Hi, here's the next product: a floor-standing six-axis industrial robot arm for paint fillers, sold through the integrators who build their packing lines. Today people lift the pails onto pallets by hand. I want it delivered ready to work, with its floor fixing and a tool that takes two pails at once. A pail weighs 21 kg, is 380 mm tall and has a flat lid, 260 mm clear. They arrive in pairs at 410 mm centres. It's water-based paint, so no explosion zone, but expect drips and dust.

The data sheet will say 50 kg, tool included, at 2,061 mm from the turning axis to the wrist centre. It should swing at 150 degrees a second with two pails on, and serve a pallet directly behind it from either side. Pails must land within 1 mm of the same spot every time. If the controls fail, the three big axes need a solid end to their travel. If the current fails, nothing may drop. It has to remember its position for two years switched off. What's bolted to the floor must fit 1,000 by 800 mm, cables apart, and the whole delivery stays under 800 kg, because sites move it by forklift, with 100 by 40 mm tines. Customers will fit other tools too, so the flange is ISO 9409-1-80-6-M8. Air comes at 6 bar through an R3/8 end, and our existing cabinet gives 200 V motor power and 24 V.

We'll build 1,000 a year, and I'd like the works cost, without the cabinet, under €25,000. We're machine builders with a foundry. Our mill can't take anything longer than a metre, and we can't grind gear teeth or cut spiral bevels.

The designer's answer:

**What two hanging pails ask of the arm**

Two pails are 42 kg, which leaves 8 kg for the gripper. The pails hang well below the wrist: 175 mm from the bend axis to the flange, 252 mm from there to the lids, and 190 mm more to the middle of the paint, 617 mm in all. With a 7 kg gripper that gives 42 × 0.617 + 7 × 0.325 = 28 kg m. At 150°/s and 2.06 m radius the outward acceleration is 2.62² × 2.06 = 14 m/s², so the bend axis must hold about 400 N m. This sizes the wrist, more than the 490 N of dead weight does.

**Link lengths**

The shoulder stands 245 mm ahead of the turning axis. The lower arm is 870 mm long, and the wrist centre lies 919 mm along and 225 mm above the elbow, which is 946 mm in a straight line. Stretched out, 245 + 870 + 946 = 2,061 mm.

**Motors at the elbow, not in the wrist**

The bend and twist motors could sit at the wrist and drive it directly. That puts 7.6 kg about 0.88 m further out, or 66 N m more on the elbow, and takes four motor cables across a roll axis that turns ±360°. I put all three wrist motors on a plate behind the elbow gearbox instead. The roll drive turns the whole forearm. A tube inside it drives the bend, and a shaft inside the tube drives the twist. No wires go past the elbow except the tool's own line.

**Reaching the slot behind from both sides**

The base axis must turn ±180°. A fixed stop can't allow that: a 28 mm lug and a 36 mm pin on a 228 mm radius meet asin(32/228) = 8° too early. So the pin pushes a swinging stop aside until it lies on a cheek of the base, 2° past the half turn. The pin is also the buffer. Its plastic moment is 36³/6 × 750 MPa = 5.8 kN m, which at 87.5 mm lever is 66 kN, or 15 kN m about the axis. That is just under five times the reducer's 3,100 N m. I estimate 2.5 kJ in a full-speed overrun, which bends the pin 24°. It is then pulled out and renewed with the head in place. Shoulder and elbow meet polyurethane pads on cast lugs, also 2° past their ranges.

A solid reducer would force the cables into a loop outside the base. I take a hollow one, so the harness rises through the axis and twists over about 400 mm.

**Shoulder and elbow torque**

With the arm level and my estimated masses, the shoulder holds 9.81 × (120 × 0.42 + 77 × 0.94 + 23 × 1.45 + 12 × 1.85 + 50 × 1.82) = 2,640 N m. Its motor gives 23.5 × 151 = 3,550 N m, or about 2,800 after losses. The elbow holds about 770 N m against 1,050. Both reducers are rated higher, at 3,100 and 1,200 N m. All main reducers are bought cycloidal units, whose own bearings carry the joints.

**Three wrist drives**

| Axis | Spur pair | Reducer | Total | Rated / peak |
|---|---|---|---|---|
| Roll | 20:82 | 25 | 102.5 | 216 / 540 N m |
| Bend | 25:55 | 45 | 99 | 216 / 540 N m |
| Twist | 30:50 | 45 | 75 | 147 / 400 N m |

The 400 N m at the bend axis lies under the peak but over the rating, so it is allowed for short swings only. The same lever acts on the roll axis when the base speeds up. I limit that to 15 m/s² at the wrist, which gives 15 × 28 = 420 N m.

**Gears without ground flanks**

The gears are hobbed or milled soft in 16MnCr5, then case-hardened. Only their seats, bores and running tracks are ground. Each spur tooth is thinned by 0.06 module to leave room for what the quench moves. All of that play sits ahead of a high reduction. At the base it is 0.24 mm at 102 mm radius, divided by 26, or 0.19 mm at full reach. The bevels are straight mitre gears, set by shims. They will run louder and wear sooner than ground gears.

**Iron up to the elbow, aluminium beyond**

At 1,000 a year patterns pay, and sand castings serve the cost aim better than welded boxes with machined hubs. Base, turning head, lower arm and elbow casing are ductile iron. The lower arm makes up only a fifth of the shoulder's static moment, and in aluminium the same section would bend more than twice as far. Beyond the elbow weight counts more, so those castings are A356 in the T6 temper.

The elbow casing would be 23 kg lighter in A356. But I estimate 70 MPa at a notch under the roll reducer's seat at peak torque, and A356 has a fatigue limit near 60. The stress is the same in iron, which bears about 120 MPa even with its cast skin on. The extra weight takes about 215 N m at the shoulder and leaves its motor 160 to spare at full stretch.

The lower arm is a closed box on one side of the head, with 13 mm walls. At 1,144 mm it is too long for the mill. It is stress relieved and roughed on a router, and both reducer pilots are then ground. Most covers and brackets are laser-cut sheet, and cartridges, adapters and shafts are turned.

**Holding the lids**

Two bought 250 mm suction plates sit at 410 mm centres under a bent 4 mm aluminium frame. Each pulls 1,950 N. Taking a 100 mm lever, a pail peels off at (1,950 − 206) × 0.1 / (21 × 0.19) = 44 m/s² sideways. Swing and start together reach about 23. Not to slide, the lid then needs a friction of 21 × 23 / 1,744 = 0.28, which a wet one may not give. If trials show slip, starts must be slower, and if need be the swing too. Each plate has its own ejector, whose supply valve is open without current. All six motors have spring-applied brakes.

**Cables and memory**

Power and encoder cables plug into the back of the base. The harness goes up through the axis, crosses shoulder and elbow in free bows, and ends at the elbow's motors. Every end is a plug, ring or fitting, so it is changed whole. A 19 Ah cell keeps the encoders' turn counts: 19 Ah / 0.6 mA = 3.6 years. A second socket lets a new cell go on before the old one comes off.

**Assembly, service and forklift**

The robot is built from the base up. The elbow gearbox and the wrist are made up on the bench. The wrist slides onto two splined shafts and comes off again as a unit, and each wrist motor comes out alone with its pinion. Pockets on the head, 130 by 50 mm inside, take the tines. The arm must be folded first, to bring the centre of mass between the pockets.

**Against the brief**

- 50 kg at 2,061 mm: not shown yet. 2,640 N m of about 2,800 leaves 6%, on estimated masses and losses. Both must be measured; if the spare goes, the shoulder needs a larger motor.
- Two pails with the tool: met, 49 kg.
- 150°/s with two pails: the drives reach it for short swings at peak torque. Grip on wet lids and repeated duty at full reach are to be tested, and the arm should be drawn in where it can.
- Pallet behind, from either side: met, ±180°.
- 1 mm placing: to be tested.
- Solid ends of travel: fitted on all three axes; their strength in a full-speed crash, with the motor still driving, is to be worked out and then tested.
- Nothing drops without current: brakes and open supply valves are fitted. The brakes' holding torque, and how long the non-return valves hold without air, are to be tested.
- Two years' memory: met, 3.6 by calculation.
- Floor fixing: the plate has four 26 mm holes. The anchors aren't in the model yet and must be sized and added.
- Floor space: met, 880 by 720 mm. The fork brackets turn with the head and overhang the plate.
- Under 800 kg: met, 704 kg.
- Tines, flange and air: met, with 130 by 50 mm pockets, six M8 on 80 mm and an Rc3/8 socket.
- Cabinet supply: met for 200 V and 24 V. The encoders also need 5 V from the cabinet's amplifiers. The brief doesn't promise that, so we must ask.
- Drips and dust: seals, gaskets and covers are in place; to be tested.
- €25,000: not costed. Quotes and shop times have yet to be added up.

Weak spots: the 70 MPa at the notch in the elbow casing is an estimate. A crack there could drop the forearm with both pails, so the casting must be fatigue-tested before release. The tool line closes to about 18 mm radius at one extreme of the wrist and is a wearing part. The air hose could kink there and starve the ejectors, so the loop must be lengthened or its clamps moved before release. The lower arm's stress relief is also unproved: a first casting must be measured for warping after machining.

design.py (build123d, millimetres) builds the pieces and their assembly, and ends with product, the parts list, where each made piece names the folder of its shop programs. Its other words: bodies: what moves as one, the first standing still; joins: how the copies of a body hold; joints: a tree, each at 0 in the pose drawn; stops: copies that meet at the end of a range; couples: gears, screws, belts and cables; followers: pushed along until they touch; order: each copy with the way it comes from, and how far; show: about six seconds of the product at work; stands: false if it is held, hung or bolted down; mounted: what a wall, door or bench holds; pushed: stays until it is moved on; carries: the load of its use; yearly: how many are made in a year; spec: the ratings, loads, sizes and flows of such a product; drives: what moves each axis; tools: tool points with their payload; harnesses: wires and cables with their ends, holds and runs, cut to length. Part 1 of 5:

FILE: design.py
"""Six-axis handling robot, 50 kg at 2,061 mm, on its floor plate, with a vacuum gripper for two pails."""
import math
from bisect import bisect
from dataclasses import dataclass, replace
from functools import cache
from itertools import accumulate

from build123d import *


# ---------------------------------------------------------------- kinds of feature and of bought unit

PITCH = {3: 0.5, 4: 0.7, 5: 0.8, 6: 1, 8: 1.25, 10: 1.5, 12: 1.75, 20: 2.5}
TAP_DRILL = {3: 2.5, 4: 3.3, 5: 4.2, 6: 5, 8: 6.8, 10: 8.5, 12: 10.2, 20: 17.5}
CLEARANCE = {3: 3.4, 4: 4.5, 5: 5.5, 6: 6.6, 8: 9, 10: 11, 12: 13.5, 20: 22}
CAP_HEAD = {3: (5.5, 2.5), 4: (7, 3), 5: (8.5, 4), 6: (10, 5), 8: (13, 6), 10: (16, 8), 12: (18, 10), 20: (30, 17)}  # ISO 4762: head, key
DRILL_POINT = 118
STOCK = 3  # on a casting's machined faces
DRAFT = 1.5
LEAD_IN, O_RING_LEAD = 0.5, 1
ON_PLANE = (Align.CENTER, Align.CENTER, Align.MIN)


def to_x(x, y=0, z=0, way=1):
    return Plane((x, y, z), x_dir=(0, 1, 0), z_dir=(way, 0, 0))


def to_y(x, y, z, way=1):
    return Plane((x, y, z), x_dir=(1, 0, 0), z_dir=(0, way, 0))


def to_z(x, y, z, way=1):
    return Plane((x, y, z), x_dir=(1, 0, 0), z_dir=(0, 0, way))


def shifted(plane, x, y, z=0):
    return Plane(plane.location * Pos(x, y, z))


def turned(plane, angle):
    return Plane(plane.location * Rot(0, 0, angle))


def flipped(plane):
    return Plane(plane.origin, x_dir=plane.x_dir, z_dir=-plane.z_dir)


def inside(frame, plane):
    return Plane(frame.location * plane.location)


def polar(radius, angle):
    return radius * math.cos(math.radians(angle)), radius * math.sin(math.radians(angle))


def circle_of(count, diameter, first=None):
    first = 180 / count if first is None else first
    return tuple(polar(diameter / 2, first + 360 * k / count) for k in range(count))


def corners_of(length, width):
    return tuple((i * length / 2, j * width / 2) for i, j in ((1, 1), (-1, 1), (-1, -1), (1, -1)))


def steps(start, *lengths):
    """Corners (radius, z) of a stepped shaft or bore, from (diameter, z where it ends) in turn."""
    ends = [start, *(z for _, z in lengths)]
    return tuple(corner for (d, z), before in zip(lengths, ends) for corner in ((d / 2, before), (d / 2, z)))


def outline_of(corners, plane=Plane.XY):
    """A sketch through corners (x, y); a third number rounds that corner."""
    with BuildSketch(plane) as sketch:
        with BuildLine():
            Polyline(*[c[:2] for c in corners], close=True)
        make_face()
        for x, y, radius in (c for c in corners if len(c) == 3):
            fillet(sketch.vertices().sort_by_distance((x, y, 0))[0], radius)
    return sketch.sketch


def revolved(corners, plane=Plane.XY, mode=Mode.ADD):
    """Revolves the corners (radius, z) about the plane's normal."""
    half = Plane(plane.origin, x_dir=plane.x_dir, z_dir=-plane.y_dir)
    revolve(outline_of(corners, half), Axis(plane.origin, plane.z_dir), mode=mode)


def disc(plane, d, height, mode=Mode.ADD, at=((0, 0),)):
    with Locations(plane), Locations(*at):
        Cylinder(d / 2, height, align=ON_PLANE, mode=mode)


def pad(plane, length, width, radius, height, mode=Mode.ADD, taper=0):
    with BuildSketch(plane) as sketch:
        SlotOverall(length, width) if 2 * radius == width else RectangleRounded(length, width, radius)
    extrude(sketch.sketch, height, taper=taper, mode=mode)


@dataclass(eq=False)
class Seat:
    """A machined round face, recess or bore. Its floor lies on the plane; cored is what is open already."""
    name: str
    plane: Plane
    d: float
    depth: float
    cored: float = 0
    fit: bool = False  # H7, with a lead-in
    lead: float = LEAD_IN

    def cut(self):
        r, lead = self.d / 2, self.lead * self.fit
        mouth = [(r, self.depth - lead), (r + lead, self.depth)] if lead else [(r, self.depth)]
        revolved([(0, 0), (r, 0), *mouth, (0, self.depth)], self.plane, Mode.SUBTRACT)


@dataclass(eq=False)
class Flat:
    """A machined pad or pocket with round corners."""
    name: str
    plane: Plane
    length: float
    width: float
    depth: float = STOCK + 1
    radius: float = 11
    cored: float = 0

    def cut(self):
        pad(self.plane, self.length, self.width, self.radius, self.depth, Mode.SUBTRACT)


@dataclass(eq=False)
class Holes:
    """Holes from the plane inward. A tapped one has its major diameter as deep as the thread; a spot face (diameter, height) stands on the plane."""
    name: str
    plane: Plane
    at: tuple
    d: float
    depth: float
    tap: float = 0
    thread: float = 0
    pitch: float = 0
    spot: tuple = ()
    reamed: bool = False

    @property
    def drill(self):
        return round(self.d - 0.3, 1) if self.reamed else self.d

    def cut(self):
        r, top = self.drill / 2, self.spot[1] if self.spot else 0
        mouth = [(self.spot[0] / 2, top), (self.spot[0] / 2, 0)] if self.spot else []
        wide, deep = (self.tap / 2, self.thread) if self.tap else (self.d / 2, self.depth - 0.5)
        wall = [(wide, 0), (wide, -deep), (r, -deep)] if wide > r else [(r, 0)]
        with BuildPart(mode=Mode.PRIVATE) as hole:
            revolved([(0, top), *mouth, *wall, (r, -self.depth), (0, -self.depth - r / math.tan(math.radians(DRILL_POINT / 2)))])
        with Locations(self.plane), Locations(*self.at):
            add(hole.part, mode=Mode.SUBTRACT)


def tapped(name, plane, at, m, thread, spot=()):
    return Holes(name, plane, at, TAP_DRILL[m], thread + math.ceil(2.5 * PITCH[m]), m, thread, PITCH[m], spot)


def fine_thread(name, plane, at, d, wall):
    return Holes(name, plane, at, d - 1, wall + 4, d, wall + 2, 1)


def grease_ports(plane, at, depth):
    return Holes("grease ports", plane, at, 8.8, depth, PLUG_D, PLUG_LENGTH + 3, PLUG_PITCH)


def home_mark(plane):
    """One of a pair across a joint; they stand in line at that axis's zero"""
    return Holes("home mark", plane, ((0, 0),), 4, 2.5)


def round_about(axis, radius, angle, z):
    """A plane that looks outward from a round face."""
    return inside(turned(axis, angle), to_x(radius, 0, z))


def sector(axis, radii, angles, start, end):
    """A lug with radial flanks."""
    with BuildSketch(axis.offset(start)) as sketch:
        with BuildLine():
            for radius in radii:
                CenterArc((0, 0), radius, angles[0], angles[1] - angles[0])
            for angle in angles:
                Line(*(polar(radius, angle) for radius in radii))
        make_face()
        fillet(sketch.vertices(), 3)
    extrude(sketch.sketch, end - start, dir=axis.z_dir, taper=-DRAFT)


def machine(*groups):
    for group in groups:
        for feature in group:
            feature.cut()


@dataclass(frozen=True)
class Screws:
    """A set of cap screws. Planes given to it lie on the joint, their normal toward the heads."""
    m: int
    length: int
    grip: float
    at: tuple = ((0, 0),)

    def tapped(self, name, joint, through=0):
        return tapped(name, joint, self.at, self.m, through + math.ceil(2 * PITCH[self.m]) if through else self.length - self.grip + math.ceil(1.6 * PITCH[self.m]))

    def clear(self, name, joint, sunk=0):
        return Holes(name, joint.offset(self.grip), self.at, CLEARANCE[self.m], self.grip + 1, spot=(CAP_HEAD[self.m][0] + (1 if self.m < 8 else 2), sunk) if sunk else ())

    def places(self, joint):
        return [joint.location * Pos(x, y, self.grip) for x, y in self.at]


@dataclass(frozen=True)
class Dowels:
    """Dowels that stand half in each piece. Planes given to it lie on the joint."""
    d: int
    length: int
    at: tuple

    def holes(self, joint, way=1):
        """In the piece behind the plane, or with way -1 in the one before it."""
        return Holes("dowel", joint if way > 0 else flipped(joint), tuple((x, way * y) for x, y in self.at), self.d, self.length // 2 + 2, reamed=True)


@dataclass(frozen=True)
class Buffer:
    """A polyurethane stop pad on a stud, at a radius from its joint and a height along it."""
    d: int
    height: int
    stud: Screws
    radius: int
    z: int

    def seat(self, axis, angle, way):
        """The lug's face under a pad whose own face lies at that angle and looks that way round."""
        return inside(turned(axis, angle), to_y(self.radius, -way * self.height, self.z, way))


@dataclass(frozen=True)
class Hatch:
    """A plate on the back of the connector box: where its middle lies, its width, and its window's."""
    x: int
    width: int
    window: int
    screws: Screws


@dataclass(frozen=True)
class Round:
    """A turned piece about z: corners (radius, z) of its outside and its bore, both with z rising. Square outer corners are chamfered."""
    outer: tuple
    inner: tuple = ()

    def corners(self):
        inner = self.inner or ((0, self.outer[0][1]), (0, self.outer[-1][1]))
        ring, out = [Vector(c) for c in (*self.outer, *inner[::-1])], []
        for before, here, after in zip(ring[-1:] + ring, ring, ring[1:] + ring):
            come, go = here - before, after - here
            ease = min(LEAD_IN, 0.4 * come.length, 0.4 * go.length)
            square = here.X >= 5 and come.normalized().cross(go.normalized()).Z > 0.999 and abs(come.X * come.Y) < 1e-9
            out += [here - come.normalized() * ease, here + go.normalized() * ease] if square else [here]
        return [(c.X, c.Y) for c in out]


@dataclass(frozen=True)
class Teeth:
    """Spur teeth about z, from start to end, one of them on +x."""
    module: float
    count: int
    start: float = 0
    end: float = 0
    shift: float = 0

    @property
    def radius(self):
        return self.module * self.count / 2

    @property
    def tip_d(self):
        return self.module * (self.count + 2)

    @property
    def root_d(self):
        return self.module * (self.count + 2 * self.shift - 2.5)

    @property
    def backlash(self):
        return round(BACKLASH * self.module, 3)


@dataclass(frozen=True)
class Splines(Teeth):
    """An involute spline: the teeth of a shaft, with play off each, or the gaps of a hub. Major is the shaft's outside, bore the hub's inside."""
    major: float = 0
    bore: float = 0
    play: float = 0
    hub: bool = False

    @property
    def tip_d(self):
        return self.major + 0.2 * self.hub

    @property
    def backlash(self):
        return self.play

    def cut(self):
        toothed(self, Mode.SUBTRACT) if self.hub else spur_teeth(self)


@dataclass(frozen=True)
class Mitre:
    """Straight mitre teeth about z, their apex at the origin, one of them on +x."""
    module: float
    count: int
    face: float

    @property
    def cone(self):
        return self.module * self.count / math.sqrt(2)

    @property
    def toe(self):
        return 1 - self.face / self.cone

    def corner(self, share, height):
        """(radius, z) at a share of the cone's length, height above the pitch cone as at the heel."""
        return share * (self.cone + height) / math.sqrt(2), share * (self.cone - height) / math.sqrt(2)

    def blank(self, back):
        """From the tip at the toe over the heel, and down the back cone to z = back."""
        return self.corner(self.toe, self.module), self.corner(1, self.module), (self.cone * math.sqrt(2) - back, back)

    def flank(self, points):
        """Half of a gap at the heel, an involute of the back cone: (across, height) from the root to past the tip."""
        pitch, out = self.cone, []
        for k in range(points):
            r = pitch + (2.4 * k / (points - 1) - 1.25) * self.module
            half = math.pi * self.module / 2 / pitch - tooth_angle(self.module, pitch, r, MITRE_BACKLASH * self.module)
            out.append((r * math.sin(half), r * math.cos(half) - pitch))
        return out


def tooth_angle(module, pitch, r, backlash):
    """Half the angle that a 20 degree involute tooth fills at radius r."""
    base = pitch * math.cos(math.radians(20))
    roll = [math.acos(min(1, base / radius)) for radius in (pitch, r)]
    return (math.pi * module / 2 - backlash) / 2 / pitch + math.tan(roll[0]) - roll[0] - math.tan(roll[1]) + roll[1]


@dataclass(frozen=True)
class Reducer:
    """A two-stage cycloidal reducer. Its carrier's face lies on z = 0 and its body below; seat is the depth of the case's bolting face."""
    name: str
    kg: float
    ratio: int
    pins: int
    flange_d: int
    body_d: int
    out_d: int
    length: int
    lip: int
    seat: int
    race: int
    crank_r: int
    crank_d: int
    bore: int
    pilot: int
    case_screws: Screws
    out_screws: Screws
    dowel: Dowels
    planets: Teeth = None
    seal: tuple = ()  # the carrier has a seat for this lip seal, behind its pilot

    @property
    def back(self):
        return 2 - self.planets.start if self.planets else self.length

    @property
    def room(self):
        """Where the discs lie, between the carrier's two plates."""
        return -self.length + self.race + 4, -self.lip - self.race - 6


@dataclass(frozen=True)
class Motor:
    """An AC servo motor with brake and encoder. Its flange lies on z = 0, its shaft points up, its terminal box is on +x."""
    name: str
    kg: float
    frame: int
    length: int
    pilot: int
    shaft_d: int
    shaft: int
    key: int
    screws: Screws
    gear_screw: Screws
    plugs: str  # the way its two sockets face: front, side or rear
    power_plug: str
    wire: str
    amps: float
    seal: tuple = ()  # its own shaft seal, where it stands in the grease
    mouths: int = 36  # of sockets that face the front, from its rear end

    def socket(self, side):
        """Mouth of the power socket (side 1) or the encoder's (-1)."""
        r, y = self.frame / 2, side * 0.14 * self.frame
        return {"front": to_z(r + 25, y, self.mouths - self.length), "side": to_x(r + 12, y, 26 - self.length), "rear": to_z(r - 18, y, -self.length - 4, -1)}[self.plugs]


# ---------------------------------------------------------------- axes

SHOULDER_X, SHOULDER_Z = -245, 490  # J2, from J1 and the mounting face
ARM_LENGTH = 870
ELBOW_OFFSET = 225
FOREARM_LENGTH = 919
FLANGE_LENGTH = 175
ARM_LEAN = 35  # forward of upright
FOREARM_DROOP = 28.5  # below level; the flange looks straight down
RANGES = {"J1": (-180, 180), "J2": (-90, 135), "J3": (-80, 206), "J4": (-360, 360), "J5": (-125, 125), "J6": (-360, 360)}
POSE = {"J1": 0, "J2": ARM_LEAN, "J3": ARM_LEAN - FOREARM_DROOP, "J4": 0, "J5": FOREARM_DROOP - 90, "J6": 0}
OVERTRAVEL = 2  # J1 to J3 meet their stops so far past the ranges

# ---------------------------------------------------------------- drives, all inside sizes

# Flanks are cut to size, hardened and tumbled, with backlash for what the quench moves, in place of grinding or lapping
BACKLASH, MITRE_BACKLASH = 0.06, 0.03  # off each tooth, in modules
PLUG_D, PLUG_PITCH, PLUG_LENGTH = 9.728, 0.907, 8  # DIN 906 R1/8
MOTOR_COLLAR = 5  # a gear's hub bears on the shaft's collar, so far from the flange

J1_REDUCER = Reducer("cycloidal reducer, hollow, 26 to 1, 3100 N m", 58, 26, 52, 370, 320, 304, 110, 14, 68, 12, 92, 36, 100, 120,
                     Screws(12, 45, 25, circle_of(16, 345)), Screws(12, 55, 35, tuple(polar(130, side * a) for side in (1, -1) for a in range(45, 106, 12))), Dowels(10, 24, (polar(130, 155),)))
J2_REDUCER = Reducer("cycloidal reducer, 151 to 1, 3100 N m", 34, 151, 60, 286, 244, 228, 100, 12, 76, 11, 63, 32, 44, 100,
                     Screws(10, 45, 25, circle_of(16, 266)), Screws(12, 45, 25, circle_of(18, 184)), Dowels(10, 20, ((-102, 0),)), Teeth(2, 45, -118, -102))
J3_REDUCER = Reducer("cycloidal reducer, 157 to 1, 1200 N m", 16, 157, 52, 232, 190, 174, 78, 10, 58, 9, 45, 24, 30, 70,
                     Screws(10, 40, 20, circle_of(16, 212)), Screws(12, 35, 19, circle_of(12, 134)), Dowels(10, 20, ((-74, 0),)), Teeth(1.25, 54, -92, -80))
J4_REDUCER = Reducer("cycloidal reducer, hollow, 25 to 1, 265 N m, main bearing for a tilting moment of 1800 N m", 7.5, 25, 44, 182, 152, 140, 58, 10, 38, 7, 43, 15, 48, 90,
                     Screws(6, 35, 22, circle_of(16, 168)), Screws(6, 25, 14, circle_of(12, 126)), Dowels(6, 12, ((-62, 0),)), seal=(32, 52, 7))
WRIST_REDUCER = Reducer("cycloidal reducer, 45 to 1, 245 N m", 3.6, 45, 40, 132, 108, 96, 54, 9, 42, 6, 26, 11, 16, 50,
                        Screws(5, 25, 16, circle_of(12, 120)), Screws(6, 20, 11, circle_of(12, 66)), Dowels(6, 12, ((-40, 0),)))

# Each motor is wound so that its back voltage stays under 200 V at its axis's top speed; amps is its current at rated torque.
J1_MOTOR = Motor("AC servo motor 200 V 3 kW at 1500 rpm, 19 N m, 26 A, 5000 rpm at most, with 24 V brake and absolute encoder", 18, 150, 205, 130, 32, 48, 10,
                 Screws(12, 40, 18, circle_of(4, 176)), Screws(8, 55, 84), "front", "M40 6", "10 mm2", 26)
J2_MOTOR = replace(J1_MOTOR, name="AC servo motor 200 V 3.7 kW at 1500 rpm, 23.5 N m, 32 A, 5000 rpm at most, with 24 V brake and absolute encoder", kg=20, length=215, amps=32, mouths=6)
J3_MOTOR = Motor("AC servo motor 200 V 1.3 kW at 1500 rpm, 8.4 N m, 12 A, 5000 rpm at most, with 24 V brake and absolute encoder", 10, 130, 185, 110, 24, 40, 8,
                 Screws(8, 30, 14, circle_of(4, 150)), Screws(6, 50, 74), "side", "M23 6", "2.5 mm2", 12)
WRIST_MOTOR = Motor("AC servo motor 200 V 0.9 kW at 3000 rpm, 2.9 N m, 5 A, 5000 rpm at most, with oil seal, 24 V brake and absolute encoder", 3.8, 80, 155, 70, 16, 30, 5,
                    Screws(6, 20, 8, circle_of(4, 92)), Screws(5, 16, 36), "rear", "M17 6", "0.75 mm2", 5, (20, 32, 5))

# Carrier faces and motor flanges, each along its axis in the frame of the casting that holds it.
J1_FACE, J2_FACE, J3_FACE, J4_FACE, J5_FACE, J6_FACE = 218, 121, 146, 264, 96, 164
J1_MOTOR_FACE, J2_MOTOR_FACE, J3_MOTOR_FACE, WRIST_MOTOR_FACE = 313, -70, -10, 114
J1_SEAT, J2_SEAT, J3_SEAT = J1_FACE - J1_REDUCER.seat, J2_FACE - J2_REDUCER.seat, J3_FACE - J3_REDUCER.seat
J4_SEAT, J5_SEAT, J6_SEAT = J4_FACE - J4_REDUCER.seat, J5_FACE - WRIST_REDUCER.seat, J6_FACE - WRIST_REDUCER.seat

# Bearings and lip seals: bore, outside, width.
B6003, B6004, B6806, B6808, B6902, B6912 = (17, 35, 10), (20, 42, 12), (30, 42, 7), (40, 52, 7), (15, 28, 7), (60, 85, 13)
TUBE_SEAL, MAIN_SEAL, J3_SEAL, CHEEK_SEAL = (70, 90, 10), (50, 72, 12), (42, 60, 12), (60, 80, 7)
HK2816, BEND_SEAL, TWIST_SEAL = (28, 35, 16), (45, 55, 7), (20, 28, 7)
TWIST_SEAL_PRESS = 0.04  # its rubber jacket is squeezed into the bend pinion, and turns with it
SLIP, SLIDE, JOURNAL = 0.04, 0.03, 0.01  # off a spigot, in its gauged H7 bore; in a sliding spline and on its pilot; on a k5 bearing seat
# Each ball bearing has C3 clearance and one tight ring only.
SEAT_6003, SEAT_6912 = (size[1] - JOURNAL for size in (B6003, B6912))  # M6: the outer ring is the tight one
SEAT_6004, SEAT_6806, SEAT_6808, SEAT_6902 = (size[1] + 0.02 for size in (B6004, B6806, B6808, B6902))  # G6: the outer ring slides in, on retaining compound
KEY_PROUD = {4: 1.5, 5: 2, 8: 3, 10: 3}  # DIN 6885: how far a key stands out of its shaft


def motor_bore(motor):
    """A gear's blind bore for the motor's shaft. It ends in a groove, deeper than the keyway, into which the slotting tool runs out."""
    return (motor.shaft_d, motor.shaft - 4), (motor.shaft_d + 2 * KEY_PROUD[motor.key] + 1.5, motor.shaft + 1)


# Input gears and seal adapters, from the motor's flange.
CENTRE_TEETH = Teeth(2, 102, 4, 24)
MAIN_TEETH, J3_TEETH = Teeth(2, 18, 71, 92), Teeth(1.25, 18, 62, 78)
MAIN_GEAR = Round((*steps(MOTOR_COLLAR, (MAIN_SEAL[0], 49)), *steps(58, (30, MAIN_TEETH.start), (MAIN_TEETH.tip_d, MAIN_TEETH.end))),  # the cone clears the hob
                  steps(MOTOR_COLLAR, *motor_bore(J1_MOTOR), (9, J1_MOTOR.gear_screw.grip), (15, MAIN_TEETH.end)))
J3_GEAR = Round((*steps(MOTOR_COLLAR, (J3_SEAL[0], 42)), *steps(52, (19, J3_TEETH.start), (J3_TEETH.tip_d, J3_TEETH.end))),
                steps(MOTOR_COLLAR, *motor_bore(J3_MOTOR), (6.6, J3_MOTOR.gear_screw.grip), (11, J3_TEETH.end)))
ADAPTER_FROM, ADAPTER_TO, ADAPTER_SEAL, ADAPTER_PLAY = 6, 22, 19, 0.2
MAIN_ADAPTER = Round(steps(ADAPTER_FROM, (J1_MOTOR.pilot - ADAPTER_PLAY, ADAPTER_TO)), steps(ADAPTER_FROM, (MAIN_SEAL[1], ADAPTER_SEAL), (58, ADAPTER_TO)))
J3_ADAPTER = Round(steps(ADAPTER_FROM, (J3_MOTOR.pilot - ADAPTER_PLAY, ADAPTER_TO)), steps(ADAPTER_FROM, (J3_SEAL[1], ADAPTER_SEAL), (48, ADAPTER_TO)))
MAIN_ADAPTER_SCREWS, J3_ADAPTER_SCREWS = Screws(6, 16, 7, circle_of(2, 102)), Screws(6, 16, 7, circle_of(2, 86))
J1_MOTOR_X = CENTRE_TEETH.radius + MAIN_TEETH.radius

# Elbow gearbox, from the wrist motors' flange: wheel, pinion, and where the motor stands round the forearm's axis.
ELBOW_WHEELS = {"J4": Teeth(1.25, 82, 72, 86), "J5": Teeth(1.5, 55, 44, 58), "J6": Teeth(1.5, 50, 24, 38)}
ELBOW_PINIONS = {"J4": Teeth(1.25, 20, 71, 87), "J5": Teeth(1.5, 25, 43, 59), "J6": Teeth(1.5, 30, 23, 41)}
WRIST_MOTOR_AT = {axis: polar(ELBOW_WHEELS[axis].radius + ELBOW_PINIONS[axis].radius, a) for axis, a in (("J4", 45), ("J5", -45), ("J6", -135))}
PINION_HUB, PINION_WAY = HK2816[0], 52  # each pinion passes the motor plate on its motor
# The long J4 pinion runs in a needle bearing just behind its teeth, in a quill that is pressed into the motor plate.
QUILL_BORE, QUILL_SHOULDER, QUILL_END, NEEDLES_AT, MOTOR_PLATE_T = 44, 8, 59, 42, 20
QUILL_SEAT, SEAT_HK2816 = QUILL_BORE + 0.05, HK2816[1] - 0.02  # s6; N6
QUILL = Round(steps(MOTOR_COLLAR, (48, QUILL_SHOULDER), (QUILL_SEAT, MOTOR_PLATE_T), (40, QUILL_END)), steps(MOTOR_COLLAR, (PINION_HUB + 2, NEEDLES_AT), (SEAT_HK2816, QUILL_END)))
PINIONS = {axis: Round((*steps(MOTOR_COLLAR, (PINION_HUB, QUILL_END)), *steps(QUILL_END + 2, (21.5, t.start), (t.tip_d, t.end))) if axis == "J4"
                       else steps(MOTOR_COLLAR, (PINION_HUB, t.start), (t.tip_d, t.end)),
                       steps(MOTOR_COLLAR, *motor_bore(WRIST_MOTOR), (5.5, WRIST_MOTOR.gear_screw.grip), (10, t.end))) for axis, t in ELBOW_PINIONS.items()}
J5_HUB, J6_HUB = 71, 41  # where the wheels' hubs end
# A circlip DIN 472 35 x 1.5, in a rim on the J5 wheel's face, shuts the inner shaft's bearing in
CIRCLIP_T, CIRCLIP_BACK, CIRCLIP_LUG, CIRCLIP_HOLE, CIRCLIP_GAP = 1.5, 3.4, 5.4, 2.5, 6.8  # thickness, width opposite the gap, lugs, plier holes, gap as fitted
CIRCLIP_GROOVE, CIRCLIP_SLOT = 37, 1.6  # diameter and width
J5_HUB_D, J5_RIM = 46, 39  # and where the rim begins
J5_WEB = (ELBOW_WHEELS["J5"].start + B6003[2], 56)  # from and to: it stands between the inner shaft's bearing and the tube's end
TUBE_BEARING = 74  # between a shoulder of the J4 wheel and the reducer's input: it locates both drive shafts
TUBE_SPACER = (30.1, 34, TUBE_BEARING - J5_HUB)
J5_BORE, J6_BORE = B6806[0] - JOURNAL, B6003[0] - 0.02  # both wheels are 0.02 tight, and keyed
WHEEL_BORES = (((39, TUBE_BEARING), (SEAT_6806, ELBOW_WHEELS["J4"].end)), ((SEAT_6003, J5_WEB[0]), (27, J5_WEB[1]), (J5_BORE, J5_HUB)), ((J6_BORE, J6_HUB),))
WHEEL_RIMS, WHEEL_HUBS = ((), steps(J5_RIM, (J5_HUB_D, ELBOW_WHEELS["J5"].start)), ()), ((), ((J5_HUB_D, J5_HUB),), ((32, J6_HUB),))
WHEELS = {axis: Round((*rim, *steps(t.start, (t.tip_d, t.end), *hub)), steps(J5_RIM if rim else t.start, *bore))
          for (axis, t), bore, rim, hub in zip(ELBOW_WHEELS.items(), WHEEL_BORES, WHEEL_RIMS, WHEEL_HUBS)}
J4_WHEEL_SCREWS = Screws(4, 14, 9.5, circle_of(6, 58))
KEY, KEY_DEPTH, KEY_LENGTH = 5, 3, 12  # DIN 6885 A

# Wrist gearing, each from the apex of its mitre pair.
LARGE_MITRE, SMALL_MITRE = Mitre(2.5, 22, 9), Mitre(2.5, 16, 8)
LARGE_BACK, SMALL_BACK, GEAR_HUB = 33, 25, 9
CHEEK_TEETH = Teeth(1.5, 56, 82, 92)
SIDE_SHAFT_X = 2 * CHEEK_TEETH.radius
BEND_BEARINGS, TWIST_BEARINGS, CROSS_BEARINGS = (38, 118), (30, 121), (26, 61)  # where each begins
SHIM = 0.5  # behind each mitre gear; picked from 0.3 to 0.7 to set its mounting distance
# The nuts draw both inner rings tight against a spacer as long as the housing's shoulder, so no clamping force passes through the balls.
BEND_SPACER, TWIST_SPACER, MITRE_SPACER = (Round(steps(first + width, (bore + 5, second)), steps(first + width, (bore + 1, second)))
                                           for (bore, _, width), (first, second) in ((B6808, BEND_BEARINGS), (B6902, TWIST_BEARINGS), (B6004, CROSS_BEARINGS)))
LARGE_NUT, SMALL_NUT = (40, 1.5, 58, 9, 50, 6), (15, 1, 25, 5, 21, 4)  # DIN 981 KM8 and KM2: thread, pitch, outside, height, face, slot
NUT_COLLAR, TWIST_COLLAR = (B6808[0], BEND_SEAL[0], 17), (B6902[0], TWIST_SEAL[0], 13)  # hardened inner rings under the pinions' nuts, on which the seals run
LARGE_RELIEF, SMALL_RELIEF = 37.7, 13.4  # DIN 76 undercuts behind their threads
COLLAR_AT, TWIST_COLLAR_AT, CROSS_NUT_AT = BEND_BEARINGS[1] + B6808[2], TWIST_BEARINGS[1] + B6902[2], CHEEK_TEETH.end
BEND_NUT_AT, TWIST_NUT_AT = COLLAR_AT + NUT_COLLAR[2], TWIST_COLLAR_AT + TWIST_COLLAR[2]
BEND_SEAL_AT, TWIST_SEAL_AT, CARTRIDGE_END = 127.5, 131, 135
CHEEK_FLOOR = CROSS_BEARINGS[1] + B6004[2]
# Both drive shafts join the wrist's pinions by sliding splines, each behind a ground pilot, with room at their ends: the wrist comes off alone, and the forearm may grow as it warms.
# Lip seals in the J4 carrier, the bend cartridge and the bend pinion, and an O-ring on the tube's pilot, keep the forearm dry.
# The inside of the tube belongs to the elbow's grease room, and both splines lie in it; they are packed with grease before the wrist goes on.
SOCKET_FLOOR, TUBE_FROM, SHAFT_FROM, BEND_END, TWIST_END, CROSS_KEY_AT = 147, 151, 156, 188, 189, 82
TUBE_D, TUBE_TRACK, TUBE_PILOT, TAIL_D, SHAFT_D, TUBE_BORE, GEAR_SEAT_D = 33, J4_REDUCER.seal[0], 32, 13, 19, 21, 17
SPLINE_LENGTH, HOB_ROOM, DRAW = 14, 10, 1  # the inner shaft ends short of its wheel's face by the draw, so that the end screw clamps wheel, spacer and inner ring
# The hob cuts teeth of full depth only, so these two splines have fine ones in place of stub teeth
TUBE_SPLINE = Splines(0.5, 61, TUBE_FROM, TUBE_FROM + SPLINE_LENGTH, major=31.5, bore=29.5, play=SLIDE)
TAIL_SPLINE = Splines(0.5, 23, TWIST_END - SPLINE_LENGTH, TWIST_END, major=12.5, bore=10.5, play=SLIDE)
BEND_SOCKET, TWIST_SOCKET = (replace(shaft, start=start, end=end, play=0, hub=True) for shaft, start, end in ((TUBE_SPLINE, 152, 164), (TAIL_SPLINE, 172, 191)))
TUBE_O_RING, TUBE_GROOVE = (29, 2), (179, 181.8)  # bore and cord; from and to
INPUT_SPLINE = Splines(1, 13, shift=0.8, major=14.8, bore=13)  # JIS D 2001 15 x 13 x 1, the wrist reducers' shaft; their gears are centred on its roots, and pressed on
MOTORS_FROM_WRIST = FOREARM_LENGTH - WRIST_MOTOR_FACE
TUBE_TO, SHAFT_TO = MOTORS_FROM_WRIST - J5_WEB[1] - 0.5, MOTORS_FROM_WRIST - ELBOW_WHEELS["J6"].start - DRAW
TUBE_KEY_AT, SHAFT_KEY_AT = TUBE_TO - 8, SHAFT_TO - 8
CARRIER_RECESS = 4  # of each reducer's pilot
TUBE_SEAL_AT = FOREARM_LENGTH - J4_FACE + CARRIER_RECESS
DRIVE_TUBE = Round((*steps(TUBE_FROM, (TUBE_SPLINE.major, TUBE_SPLINE.end), (29, TUBE_SPLINE.end + HOB_ROOM), (TUBE_PILOT - SLIDE, TUBE_GROOVE[0]), (TUBE_O_RING[0], TUBE_GROOVE[1]),
                           (TUBE_PILOT - SLIDE, BEND_END + 3)), *steps(BEND_END + 5, (TUBE_D, TUBE_SEAL_AT - 10)),
                    *steps(TUBE_SEAL_AT - 8, (TUBE_TRACK, MOTORS_FROM_WRIST - TUBE_BEARING - B6806[2]), (B6806[0] + JOURNAL, TUBE_TO))), steps(TUBE_FROM, (TUBE_BORE, TUBE_TO)))
DRIVE_SHAFT = Round(steps(SHAFT_FROM, (SHAFT_D, MOTORS_FROM_WRIST - J5_WEB[0]), (B6003[0], SHAFT_TO)))
LARGE_TOE, SMALL_TOE = LARGE_MITRE.blank(LARGE_BACK)[0][1], SMALL_MITRE.blank(SMALL_BACK)[0][1]
LARGE_DISH = ((22.2, LARGE_TOE), (SEAT_6902 / 2, LARGE_TOE + 8.2))  # clears the small pair
SMALL_FLOOR = SMALL_BACK - GEAR_HUB
SMALL_DISH = ((15.4, SMALL_TOE), (12.6, SMALL_FLOOR))
BEND_PINION = Round((*LARGE_MITRE.blank(LARGE_BACK), *steps(LARGE_BACK, (44, BEND_BEARINGS[0] - SHIM), (B6808[0] + JOURNAL, BEND_NUT_AT - 2), (LARGE_RELIEF, BEND_NUT_AT + 1),
                                                           (LARGE_NUT[0], BEND_NUT_AT + 11), (38, BEND_END))[1:]),
                    (*LARGE_DISH, *steps(0, (SEAT_6902, TWIST_BEARINGS[0] + B6902[2]), (25, TWIST_BEARINGS[1]), (SEAT_6902, SOCKET_FLOOR - 2))[1:], (BEND_SOCKET.bore / 2, SOCKET_FLOOR),
                     *steps(SOCKET_FLOOR, (33, BEND_SOCKET.start), (BEND_SOCKET.bore, BEND_SOCKET.end), (TUBE_PILOT, BEND_END - 2.5)), (TUBE_PILOT / 2 + O_RING_LEAD, BEND_END)))
TWIST_PINION = Round((*SMALL_MITRE.blank(SMALL_BACK), *steps(SMALL_BACK, (18, TWIST_BEARINGS[0] - SHIM), (B6902[0] + JOURNAL, TWIST_BEARINGS[0] + 9), (14, TWIST_BEARINGS[1] - 2),
                                                            (B6902[0] + JOURNAL, TWIST_NUT_AT - 2), (SMALL_RELIEF, TWIST_NUT_AT), (SMALL_NUT[0], TWIST_NUT_AT + 8),
                                                            (TAIL_D - SLIDE, TAIL_SPLINE.start - HOB_ROOM), (10, TAIL_SPLINE.start), (TAIL_SPLINE.major, TWIST_END))),
                     (*SMALL_DISH, *steps(SMALL_FLOOR, (0, TWIST_END))))
CROSS_SHAFT = Round((*SMALL_MITRE.blank(CROSS_BEARINGS[0] - SHIM), *steps(CROSS_BEARINGS[0] - SHIM, (B6004[0] + JOURNAL, CHEEK_FLOOR - 1), (GEAR_SEAT_D, CROSS_NUT_AT - 2),
                                                           (SMALL_RELIEF, CROSS_NUT_AT), (SMALL_NUT[0], 99))), (*SMALL_DISH, *steps(SMALL_FLOOR, (0, 99))))
INPUT_COLLAR, INPUT_LENGTH = 0.5, GEAR_HUB  # the wrist reducers' shaft
BEND_GEAR_BACK = J5_FACE - WRIST_REDUCER.length - INPUT_COLLAR - SHIM
BEND_GEAR = Round((*LARGE_MITRE.blank(LARGE_BACK), (22, BEND_GEAR_BACK)), (*LARGE_DISH, *steps(0, (2 * LARGE_DISH[1][0], BEND_GEAR_BACK - GEAR_HUB), (INPUT_SPLINE.bore, BEND_GEAR_BACK))[1:]))
TWIST_GEAR = Round(SMALL_MITRE.blank(SMALL_BACK), (*SMALL_DISH, *steps(SMALL_FLOOR, (INPUT_SPLINE.bore, SMALL_BACK))))
MITRE_SCREW, END_WASHER = Screws(6, 12, 1.6), (6.4, 18, 1.6)
SHAFT_SCREW, SHAFT_WASHER = Screws(6, 12, 2), (6.6, 22, 2)
CHEEK_GEAR = Round(steps(CHEEK_FLOOR, (26, CHEEK_TEETH.start), (CHEEK_TEETH.tip_d, CHEEK_TEETH.end)), steps(CHEEK_FLOOR, (GEAR_SEAT_D, CHEEK_TEETH.end)))
NOSE_BORE, SIDE_BORE, CARTRIDGE_SEAT, TRUNNION_SEAT = 62, 50, 127, 41
CARTRIDGE = Round(steps(BEND_BEARINGS[0], (NOSE_BORE - SLIP, CARTRIDGE_SEAT), (84, CARTRIDGE_END)),
                  steps(BEND_BEARINGS[0], (SEAT_6808, BEND_BEARINGS[0] + B6808[2]), (49, BEND_BEARINGS[1]), (SEAT_6808, BEND_SEAL_AT), (BEND_SEAL[1], CARTRIDGE_END)))
CROSS_BORE = (SEAT_6004, CROSS_BEARINGS[0] + B6004[2]), (37, CROSS_BEARINGS[1])
TRUNNION = Round(steps(CROSS_BEARINGS[0], (45, 33), (NOSE_BORE - SLIP, TRUNNION_SEAT), (87, 50), (B6912[0], CHEEK_FLOOR)), steps(CROSS_BEARINGS[0], *CROSS_BORE, (SEAT_6004, CHEEK_FLOOR)))
SIDE_CARTRIDGE = Round(steps(CROSS_BEARINGS[0], (SIDE_BORE - SLIP, CHEEK_FLOOR), (88, 77)), steps(CROSS_BEARINGS[0], *CROSS_BORE, (SEAT_6004, 77)))
CARTRIDGE_SCREWS, TRUNNION_SCREWS, SIDE_SCREWS = Screws(5, 16, 8, circle_of(6, 73)), Screws(5, 12, 3.5, tuple(polar(37, a) for a in range(-125, 126, 50))), Screws(4, 12, 4, circle_of(4, 66))

# Tool flange to ISO 9409-1-80-6-M8, from the J6 carrier's face.
TOOL_FACE, TOOL_PILOT, TOOL_DOWEL = FLANGE_LENGTH - J6_FACE, 50, ((40, 0),)
TOOL_FLANGE = Round(steps(-3, (WRIST_REDUCER.pilot - SLIP, 0), (100, TOOL_FACE)), steps(-3, (24, -1), (0, 5), (TOOL_PILOT, TOOL_FACE)))  # its web shuts the grease in
FLANGE_SCREWS, TOOL_SCREWS = Screws(6, 14, 4.5, WRIST_REDUCER.out_screws.at), Screws(8, 20, 10, circle_of(6, 80))

# ---------------------------------------------------------------- floor plate and base (z from the mounting face)

PLATE_LENGTH, PLATE_WIDTH, PLATE_T, PLATE_X = 880, 720, 25, 55
ANCHORS = corners_of(740, 600)
FOOT, FOOT_T, FOOT_RELIEF, FOOT_PAD = 455, 36, 6, 100
BASE_BOLTS = Screws(20, 60, 37, tuple(sorted(corners_of(400, 320) + corners_of(320, 400), key=lambda at: at[1])))
BASE_WASHER = (21, 37, 3)
BASE_DOWELS, BASE_DOWEL_D = ((-195, -195), (195, 195)), 12
DRUM = ((0, 20), (224, 20), (223, 38), (217, 44, 6), (214, 174, 12), (203, 178, 3), (202, 209, 3), (0, 209))
BOX_FRONT, BOX_BACK, BOX_WIDTH, BOX_TOP, BOX_WALL = 238, 375, 400, 180, 12
DECK_UNDER, DECK_TOP = 84, 102
BASE_COVER_D, BASE_COVER_SCREWS = 360, Screws(4, 8, 2, circle_of(12, 344))  # shuts the core's opening under the cable room, on liquid gasket
J1_BORE = J1_REDUCER.body_d + 0.2  # milled, so it has more play than a bored seat
PANEL_Z, PANEL, PANEL_T, PANEL_R, WINDOW_HEIGHT, WINDOW_R = 92, (372, 152), 6, 10, 108, 12
GASKET_T, GASKET_SPACER = 6, (6.4, 10, 4)  # the plates are screwed down on spacers, which squeezes the foam by a third
CONNECTOR_HATCH = Hatch(-62, 248, 200, Screws(6, 16, PANEL_T + GASKET_SPACER[2], corners_of(224, 130) + corners_of(74, 130)))
BATTERY_HATCH = Hatch(125, 122, 86, replace(CONNECTOR_HATCH.screws, at=corners_of(98, 130)))  # comes off with the cables plugged in
HATCHES = (CONNECTOR_HATCH, BATTERY_HATCH)
PANEL_SCREWS = replace(CONNECTOR_HATCH.screws, at=tuple((hatch.x + x, y) for hatch in HATCHES for x, y in hatch.screws.at))
POWER_INLET, SIGNAL_INLET, USER_INLETS, AIR_INLET, EARTH_STUD = (-70, 0), (-4, 0), ((44, 28), (80, 28)), (80, -28), (42, -8)  # on the connector plate
EARTH_SCREW, BASE_EARTHS = Screws(5, 6, 0), ((150, 66), (150, 106))  # the casting has two, on the box's front wall: for the inlet's earth, and for the strap to the plate
PIPE_PITCH, AIR_PORT = 1.337, 16.662  # ISO 7 Rc3/8
INLET, INLET_HOOD, INLET_CUTOUT, INLET_SCREWS = (44, 114), (43, 93), (35, 86), Screws(4, 10, 5, corners_of(32, 103))  # EN 175301-801, size 16B
BOARD, BOARD_T, BOARD_AT, STANDOFF = (60, 46), 1.6, (0, 24), 8
BOARD_SCREWS = Screws(3, 6, BOARD_T, corners_of(50, 36))
BATTERY, BATTERY_AT = (34, 61.5), (8, -32)  # IEC R20
TUBE_SEAT = TUBE_SEAL[0] + 0.06  # s6, pressed into the head
# A guard tube goes on from it up to the twist clip, where a split rubber plug shuts it round the harness
GUARD_D, GUARD_WALL, GUARD_FROM, GUARD_TO, GUARD_PLUG = 70, 2, 264, 445, (14, 5)  # the plug stands so far in, and out
GUARD_BORE = GUARD_D - 2 * GUARD_WALL
# The cable tube's lower end is a cone that opens the seal's lip, and both mouths are flared for the harness.
CABLE_TUBE = Round(((32, 80), *steps(88, (TUBE_SEAL[0], 243), (75, 246), (TUBE_SEAT, GUARD_FROM), (GUARD_BORE - 0.25, 284))),
                   ((31.2, 80), (30.4, 81.5), *steps(85, (60, 279)), (30.4, 282.5), (31.5, 284)))
# J1's swinging stop, on the connector box: the head's pin pushes its nose aside until a flank lies on a cast cheek, so that J1 may pass 180 degrees either way
# The pin is the buffer. It stands free for 96 mm below its socket and bends at 66 kN, under five times the reducer's rating;
# a full-speed overrun of 2.5 kJ bends it 24 degrees, and it is then renewed.
STOP_R, STOP_PIN_D, STOP_PIN_ROOT, STOP_PIN_TOP = 228, 36, 280, 340
STOP_ROOM, STOP_NECK, STOP_WALL = (106, 58), 54, 13  # the cored room in which it bends: its mouth, its width at the socket, and the wall round it
PIN_WAY, PIN_WAY_ANGLE = ((230, 110), (203, 114, 6), (201, 212), (230, 212)), 125  # a flat on the drum, over which the pin is changed with the head in place
SWING, SWING_Z, SWING_T, SWING_NOSE, SWING_REACH, SWING_CHEEKS, SWING_BORE = 22, 181, 20, 14, 125, 44, 32
SWING_X = round(STOP_R + (SWING_NOSE + STOP_PIN_D / 2 + polar(STOP_R, OVERTRAVEL)[1] * polar(1, SWING)[0]) / polar(1, SWING)[1])
STOP_PIN = Round(steps(SWING_Z + 3, (STOP_PIN_D + 0.05, STOP_PIN_TOP)))  # s6
COLLAR_SUNK, COLLAR_LENGTH, COLLAR_SCREW = 20, 48, Screws(12, 50, 33)
STOP_COLLAR = Round(steps(0, (SWING_BORE - SLIP, COLLAR_SUNK + SWING_T + 0.5), (44, COLLAR_LENGTH)), steps(0, (CLEARANCE[COLLAR_SCREW.m], COLLAR_SCREW.grip), (20, COLLAR_LENGTH)))

# ---------------------------------------------------------------- turning head (same frame)

HEAD_UNDER, HEAD_FLOOR, HEAD_WALL, GEAR_ROOM, TRAY_Z = 213, 257, 15, 247, 266
# Rows for body(): height, then from and to in x and in y.
BOWL = ((HEAD_UNDER, -205, 205, -205, 205, 2, 0), (270, -208, 220, -208, 208, 2, 0), (330, -210, 233, -210, 210, 2, 0),
        (430, -210, 233, -208, 208, 2, 0), (520, -206, 226, -198, 198, 2, 0), (615, -196, 208, -174, 174, 2, 0))
BOWL_RIM = ((-150, 608), (-70, 594), (12, 552), (100, 482), (190, 400), (245, 335))
BOWL_FAR_SIDE = ((40, 640), (40, 350), (100, 260, 30), (260, 260), (260, 640))  # cut down for the lower arm to pass
CHIN = ((236, -356, -100, -132, 36, 4, -48), (340, -362, -100, -138, 36, 4, -48), (470, -364, -126, -140, 36, 4, -48))
SHOULDER = ((0, -170), (123, -170, 9), (128, -90), (136, -20), (146, 12, 20), (146, J2_SEAT + STOCK), (0, J2_SEAT + STOCK))
MOTOR_RECESS = 212
FEED_RIB = (-292, -18)  # inside the chin: it feeds the shoulder as the iron freezes
J1_PORTS, J2_PORTS = ((-25, -80), (20, 90), (22, -88), (-84, -30)), circle_of(4, 182, 0)  # grease in and out, for floor and for wall mounting
RIM_BOSS, RIM_BOSS_D = (-96, -140, 606), 34  # tapped for the user's fittings
HOME_FLAT = 143  # for the J2 home mark
# J2's stops: a lug of the lower arm meets a pad on one of two lugs of the head
J2_BUFFER, ARM_LUG, HEAD_LUG = Buffer(50, 25, Screws(10, 16, 0), 176, 73), 9, 60  # half the arm lug's angle; the head lugs' thickness
J2_STOPS = tuple((-90 - end - way * (OVERTRAVEL + ARM_LUG), way) for end, way in zip(RANGES["J2"], (-1, 1)))
FORK_X, FORK_Y, FORK_Z = 158, 190, 250  # the fork brackets' pads, a pair for each tine
FORK_FOOT, FORK_T = (84, 60), 15
FORK_SCREWS = Screws(12, 35, FORK_T, ((-28, 0), (28, 0)))
FORK_WEB = ((0, -22), (60, -22, 20), (195, 22, 20), (195, 178, 25), (150, 178, 25), (20, 130, 20), (0, 22))  # out from the foot, and up
# Tines of 40 mm go in from the back. They can tilt 1.6 degrees, and pass 28 mm under the J2 motor's plug.
# Folded for shipping (J2 -30, J3 -80, J5 0), the robot has its centre of mass between the pockets, 55 mm ahead of J1's axis.
FORK_POCKET, FORK_POCKET_AT = (140, 60, 5, 50), (108, 64)  # box tube: width, height, wall, length
FAR_WEB = ((0, -22), (135, -22, 20), (270, 22, 20), (270, 140, 25), (96, 140, 20), (84, 42, 20), (0, 22))  # reaches out under the lower arm and the harness
FAR_POCKET_AT = (183, FORK_POCKET_AT[1])
TRAY_X, TRAY_WIDTH, TRAY_PAD_Y, BRACKET_T = -17, 60, 172, 6
TRAY_SCREWS = Screws(8, 20, BRACKET_T, ((-20, 0), (20, 0)))

# ---------------------------------------------------------------- lower arm (x from J2 toward J3, y to its back, z along the axes)

ARM_PARTING, ARM_WALL = 180, 13
ARM = tuple((*row, 3.6, ARM_PARTING) for row in (
    (-149, -149, 149, 104, 224), (40, -146, 142, 104, 226), (170, -124, 131, 108, 243), (300, -109, 130, 108, 250), (480, -102, 128, 108, 250),
    (625, -102, 126, 109, 250), (705, -104, 130, 133, 249), (790, -111, 132, 138, 242), (995, -120, 132, 138, 234)))
ARM_HUBS = ((0, 139, 84, 230, 236), (ARM_LENGTH, 112, 122, 240, 188))  # x, radius, from, to, the screws' well
ARM_BOSS = (535, 2, 104, 100)  # x, y, z, diameter
ARM_MIDDLE, ARM_PAD_X, ARM_PAD_Z, ARM_COVER, COVER_T = 12, 415, 253, (290, 116), 3
ARM_WINDOWS, ARM_WINDOW = (-68, 68), (92, 68)
ARM_CLIPS, HOOD, HOOD_T = (-130, 130), (210, 58, 36), 2
COVER_SCREWS = Screws(6, 16, COVER_T + HOOD_T, corners_of(180, 96))
ARM_EARTH = Screws(5, 12, COVER_T, ((-114, -48),))  # bonds the arm and its covers
# J3's stops: a lug of the elbow casing, with a pad on each side, meets either flank of a lug of the lower arm
J3_BUFFER, J3_BUFFER_ANGLE, ELBOW_LUG = Buffer(40, 20, Screws(8, 14, 0), 144, 109), 15, 20  # where the elbow's lug stands; half its angle over the pads
J3_STOPS = tuple((J3_BUFFER_ANGLE + way * ELBOW_LUG, way) for way in (-1, 1))
J3_LUG = (J3_STOPS[1][0] - 90 + RANGES["J3"][1] + OVERTRAVEL, J3_STOPS[0][0] + 270 + RANGES["J3"][0] - OVERTRAVEL)

# ---------------------------------------------------------------- elbow casing (x from J3 along the forearm, y up to its axis, z along J3)

ELBOW_BARREL = ((0, -60), (118, -60, 8), (118, -20, 20), (108, 5, 20), (108, 45, 10), (118, 58, 6), (118, J3_SEAT + STOCK), (0, J3_SEAT + STOCK))
ELBOW_CUP, J3_ROOM, GEARBOX_D, GEARBOX_BORE, GEARBOX_BACK = 198, 32, 196, 171, WRIST_MOTOR_FACE + MOTOR_PLATE_T
NECK = ((30, -100), (110, -80, 120), (188, -14, 150), (226, 42, 120), (243, 104, 40), (220, 140), (220, 185), (140, 185), (124, 135, 40), (98, 80), (30, 40))
# The neck's walls thicken into an arch under the gearbox, which carries both its machined faces
NECK_ROOM = ((108, -44, 10), (174, 0, 100), (204, 50, 60), (204, 124, 18), (166, 124, 24), (120, 56, 30))
ELBOW_LUG_FROM, LUG_WEB, LUG_WEB_D = 30, (134, 72), 28  # a web joins the stop lug to the neck's rear wall

NECK_FROM, NECK_TO, USER_FACE = -48, 50, -78
USER_PAD = ((214, 160, 30), (136, 178, 28), (118, 56, 25), (162, 12, 28), (204, 52, 60))
NECK_RIB, NECK_RIB_WIDTH, NECK_RIB_HEIGHT = ((168, 36), (146, -24)), 12, 8  # runs out from the raised pad
USER_SOCKETS, USER_SOCKET_D, RED_PLUG = ((183, 106), (167, 71)), 20, ((184, 146),)
J3_PORTS = (polar(79, 0), polar(79, 180))
MOTOR_PLATE = (198, 46)  # square, corner radius
PLATE_SCREWS = Screws(6, 30, GEARBOX_BACK - WRIST_MOTOR_FACE, tuple(polar(92, a + b) for a in range(0, 360, 90) for b in (-10, 10)))
PLATE_DOWELS = Dowels(8, 20, ((-87, 57), (87, -57)))  # they hold the three centre distances
FILLER_X, FILLER_TOP = 190, 338
HOSE_STUD, GUIDE_HEIGHT, GUIDE_BORE = 12, 90, 44  # the tool line slides in a ring on the motor plate
BRIDGE_ANGLE, BRIDGE_PAD_R, BRIDGE_R, BRIDGE_CLIP_R, BRIDGE_WIDTH = 23, 240, 276, 205, 54
BRIDGE_SCREWS = Screws(6, 16, BRACKET_T, ((0, -11), (0, 11)))
EAR_AT, EAR_Z, EAR_T = (-78, 108), 28, 18  # for the plug bracket
EAR_SCREWS = Screws(6, 16, BRACKET_T, ((-10, 7), (10, -7)))
PLUG_BRACKET = (-60, -124, 92, 166, -80)  # front, back, bottom, top, end of its tab
TOOL_AIR, TOOL_SOCKET, BULKHEAD_D = (148, -22), (112, -8), 14  # y and z on the tab
ELBOW_CLIP, ELBOW_CLIP_ANGLE = (-84, 156), -25
DRESS_Z, DRESS_WIDTH, DRESS_OUT, DRESS_TOP = -58, 44, 76, 270  # the bracket that clamps the tool line's conduit
DRESS_SCREWS = Screws(6, 12, BRACKET_T, ((-8, -18), (8, 14)))

# ---------------------------------------------------------------- forearm (z from the J4 carrier) and wrist (x from J5, z along it)

NOSE_BACK = -229
FOREARM_END, FOREARM_SPIGOT = FOREARM_LENGTH + NOSE_BACK - J4_FACE, 92
NOSE_SCREWS = Screws(8, 30, 14, circle_of(8, 113))
FOREARM_OUTSIDE = ((70, 17, 2), (56, 18, 4), (55, 70), (54, 132, 3), (51, 136, 3), (46, 175, 80), (46, FOREARM_END - 18, 3), (65, FOREARM_END - 17, 2))
FOREARM_SEATS, SEAT_WIDTH = (57.5, 49), 5  # the screws' heads bear on faces turned down to these radii
FOREARM_INSIDE = ((36, 12), (44, 30, 10), (41, 130, 60), (35, 172, 80))
NOSE = ((0, NOSE_BACK - STOCK), (65, NOSE_BACK - STOCK), (66, -160, 60), (55, -131), (40, -100, 40), (40, 0), (0, 0))
NOSE_HUB, HOSE_POST_X, HOSE_POST_Y = 90, -212, 71
BARREL = ((0, 58), (9, 58), (44, 84), (65, 107, 8), (67, J6_SEAT + STOCK), (0, J6_SEAT + STOCK))
CHEEK_WIDTH, CHEEK_FROM, CHEEK_TO, CHEEK_POCKET = 108, 52, 94, 90
WRIST_COVER_SCREWS = Screws(4, 12, 4, tuple((x + math.copysign(SIDE_SHAFT_X / 2, x), y) for x, y in (polar(49.5, a) for a in (25, 80, 100, 155, 205, 260, 280, 335))))
YOKE_X, YOKE, YOKE_FACE, FAR_CHEEK_TO = 95, (48, 96), J5_FACE - 3, 114
YOKE_WIDTHS = ((14, 56), (40, 56), (72, YOKE[1]), (YOKE_FACE + STOCK, YOKE[1]))  # at each height: it flares from the barrel to the pad
YOKE_SCREWS, YOKE_DOWELS = Screws(8, 30, 12, corners_of(26, 24) + corners_of(26, 72)), Dowels(10, 20, ((0, -24), (0, 24)))  # they pass J5's torque from the cheek to the body

# ---------------------------------------------------------------- gripper (z down from the tool flange)

POST_LENGTH, BEAM = 180, (80, 256, 50)
POST = Round(steps(-5, (TOOL_PILOT - SLIP, 0), (98, TOOL_SCREWS.grip), (58, POST_LENGTH)), steps(-5, (40, 135), (0, POST_LENGTH)))  # its bore
FRAME_LENGTH, FRAME_WIDTH, FRAME_T, FRAME_MIDDLE, FRAME_ENDS, FRAME_FLAT = 690, 264, 4, 58, 27, 160
FRAME_Z = POST_LENGTH + BEAM[2]
FRAME_SCREWS = Screws(8, 70, BEAM[2] + FRAME_T, circle_of(4, 38))
BEAM_SCREWS, BEAM_SCREW_Z, BEAM_RELIEF = Screws(6, 20, FRAME_T, corners_of(36, 24)), 30, 7  # through the frame's sides; the relief clears its bends
BEAM_POCKET, BEAM_POCKET_Y = (70, 72, 45), 66  # two lighten it from below
CUPS, CUP_D, CUP_OPENING, CUP_PORT = ((-205, 0), (205, 0)), 250, 150, 13.157  # G1/4
CUP_SCREWS = Screws(5, 12, FRAME_T, corners_of(120, 170))
TIE_HOLES, TIE_HOLE_D = tuple((-227 - 25 * k, 19) for k in range(3)), 8  # in the frame's far side
EJECTOR_AT, EJECTOR = (-90, -85), (80, 70, 46)  # one station for each cup
EJECTOR_SCREWS = Screws(4, 50, EJECTOR[2], ((-28, 0), (28, 0)))
EJECTOR_INLET, CUFF_X = 30, -165  # the tool line is clamped to the frame's side ahead of its fitting

# ---------------------------------------------------------------- harness ways

TRUNK_CLIP, ARM_CLIP, CONDUIT_CLIP, MOTOR_CLIP, CLIP_WALL, CLIP_LUG = 26, 22, 22, 15, 3, 2
CLIP_SCREW, CUFF_SCREW = Screws(6, 8, CLIP_LUG), Screws(6, 16, CLIP_LUG)
HARNESS_Y = ARM_PAD_Z + COVER_T + ARM_CLIP / 2 + CLIP_WALL  # the plane in which both bows lie
BRACKET_Y = HARNESS_Y + ARM_CLIP / 2 + CLIP_WALL
STAY_AT, STAY_REACH, STAY_WIDTH = (-76, 54), 130, 48  # the stay carries the base's clip in under the deck, and is screwed on through the connector window
STAY_SCREWS = Screws(6, 16, BRACKET_T, ((-7, 48), (14, 48)))
TWIST_CLIP_Z, BOW_CLIP, BOW_CLIP_ANGLE = 460, (-12, 322), 36
CLIP_SPACER, TWIST_CLIP_SCREW = (6.4, 14, 22), Screws(6, 30, CLIP_LUG)  # they hold the twist clip on J1's axis, from a mast beside the guard

# ---------------------------------------------------------------- sculpted bodies


def section(x, y0, y1, z0, z1, n, mid, slope, side):
    """The outline across X at x: y0 to y1 wide at height mid, z0 to z1 high. n: 2 an ellipse, 3 full, 6 nearly square; (above, below) if they differ. Both halves lean in from mid by slope, the draft."""
    y, half, edges = (y0 + y1) / 2, (y1 - y0) / 2, []
    for high, power in zip((z1 - mid, z0 - mid), n if isinstance(n, tuple) else (n, n)):
        if abs(high) < 1e-6:
            edges.append(Edge.make_line((x, y1, mid), (x, y0, mid)))
            continue
        lean = min(slope * abs(high), 0.6 * half)
        turns = [k * math.pi / 400 for k in range(401)]
        rise = [abs(math.sin(t)) ** (2 / power) if 0 < k < 400 else 0 for k, t in enumerate(turns)]
        fine = [Vector(x, y + (half - lean * r) * math.copysign(abs(math.cos(t)) ** (2 / power), math.cos(t)), mid + high * r) for t, r in zip(turns, rise)]
        run = [0, *accumulate((b - a).length for a, b in zip(fine, fine[1:]))]
        spots = [(bisect(run, s := run[-1] * k / 12) - 1, s) for k in range(1, 12)]
        points = [fine[0], *(fine[i] + (fine[i + 1] - fine[i]) * ((s - run[i]) / (run[i + 1] - run[i])) for i, s in spots), fine[-1]]
        ways = [Vector(0, -lean, way * high).normalized() * (run[-1] / 12) for way in (1, -1)]
        edges.append(Edge.make_spline(points, ways, parameters=list(range(13)), scale=False))
    return Wire([edges[side < 0], Edge.make_line((x, y0, mid), (x, y1, mid))] if side else edges)


def rounded(s, depth, how):
    """Rows that close the end s over depth: a "dome", a barrel about "y" or "z" (which narrows at its tip, for draft), or "flat" with an edge of that radius."""
    x, y0, y1, z0, z1, n, mid = s
    y, out = (y0 + y1) / 2, []
    for f in (0.12, 0.2, 0.3, 0.4, 0.5, 0.6, 0.7, 0.8, 0.87, 0.93, 0.97, 0.99, 1):
        fy, fz = {"dome": (f, f), "y": (1, f), "z": (f, 1 - (1 - f) ** 4 * 1.3), "flat": (1, 1)}[how]
        edge = abs(depth) * (1 - f) * (how == "flat")
        out.append((x + depth * (1 - math.sqrt(1 - f * f)), y + (y0 - y) * fy + edge, y + (y1 - y) * fy - edge, mid + (z0 - mid) * fz + edge, mid + (z1 - mid) * fz - edge, n, mid))
    return out


def even(rows):
    """Rows at even steps, on curves that pass through the given ones and never overshoot them: a loft through uneven sections bulges."""
    flat = [(*r[:5], *(r[5] if isinstance(r[5], tuple) else (r[5], r[5])), r[6]) for r in rows]
    steps = [math.hypot(b[0] - a[0], max(abs(v - u) for u, v in zip(a[1:5], b[1:5]))) for a, b in zip(flat, flat[1:])]
    rates = [[(v - u) / h for u, v in zip(a, b)] for a, b, h in zip(flat, flat[1:], steps)]
    slopes = [rates[0], *([2 * p * q / (p + q) if p * q > 0 else 0 for p, q in zip(a, b)] for a, b in zip(rates, rates[1:])), rates[-1]]
    out, count = [], min(max(round(sum(steps) / 15), 20), 40)
    for i in range(count):
        s, k = i * sum(steps) / (count - 1), 0
        while k < len(steps) - 1 and s > steps[k]:
            s, k = s - steps[k], k + 1
        t, h = s / steps[k], steps[k]
        r = [(1 + 2 * t) * (1 - t) ** 2 * a + t * (1 - t) ** 2 * h * p + t * t * (3 - 2 * t) * b + t * t * (t - 1) * h * q for a, b, p, q in zip(flat[k], flat[k + 1], slopes[k], slopes[k + 1])]
        out.append((*r[:5], (r[5], r[6]), r[7]))
    return out


def laid(rows, wall, start, end, past):
    rows = [(*r[:5], r[5] if len(r) > 5 else 2.5, r[6] if len(r) > 6 else (r[3] + r[4]) / 2) for r in rows]
    if wall:
        slope = lambda k, i: (rows[min(k + 1, len(rows) - 1)][i] - rows[max(k - 1, 0)][i]) / (rows[min(k + 1, len(rows) - 1)][0] - rows[max(k - 1, 0)][0])
        rows = [(r[0], *(r[i] + wall * math.hypot(1, slope(k, i)) * (1 if i % 2 else -1) for i in range(1, 5)), *r[5:]) for k, r in enumerate(rows)]
    for way, how in ((1, start), (-1, end)):
        first, rest = (rows[0], rows[1:]) if way > 0 else (rows[-1], rows[-2::-1])
        first = (first[0] + way * (wall if how else -past * bool(wall)), *first[1:])
        rows = ((rounded(first, way * max(how[0] - wall, 1), how[1]) if how else [first]) + rest)[::way]
    return even(rows)
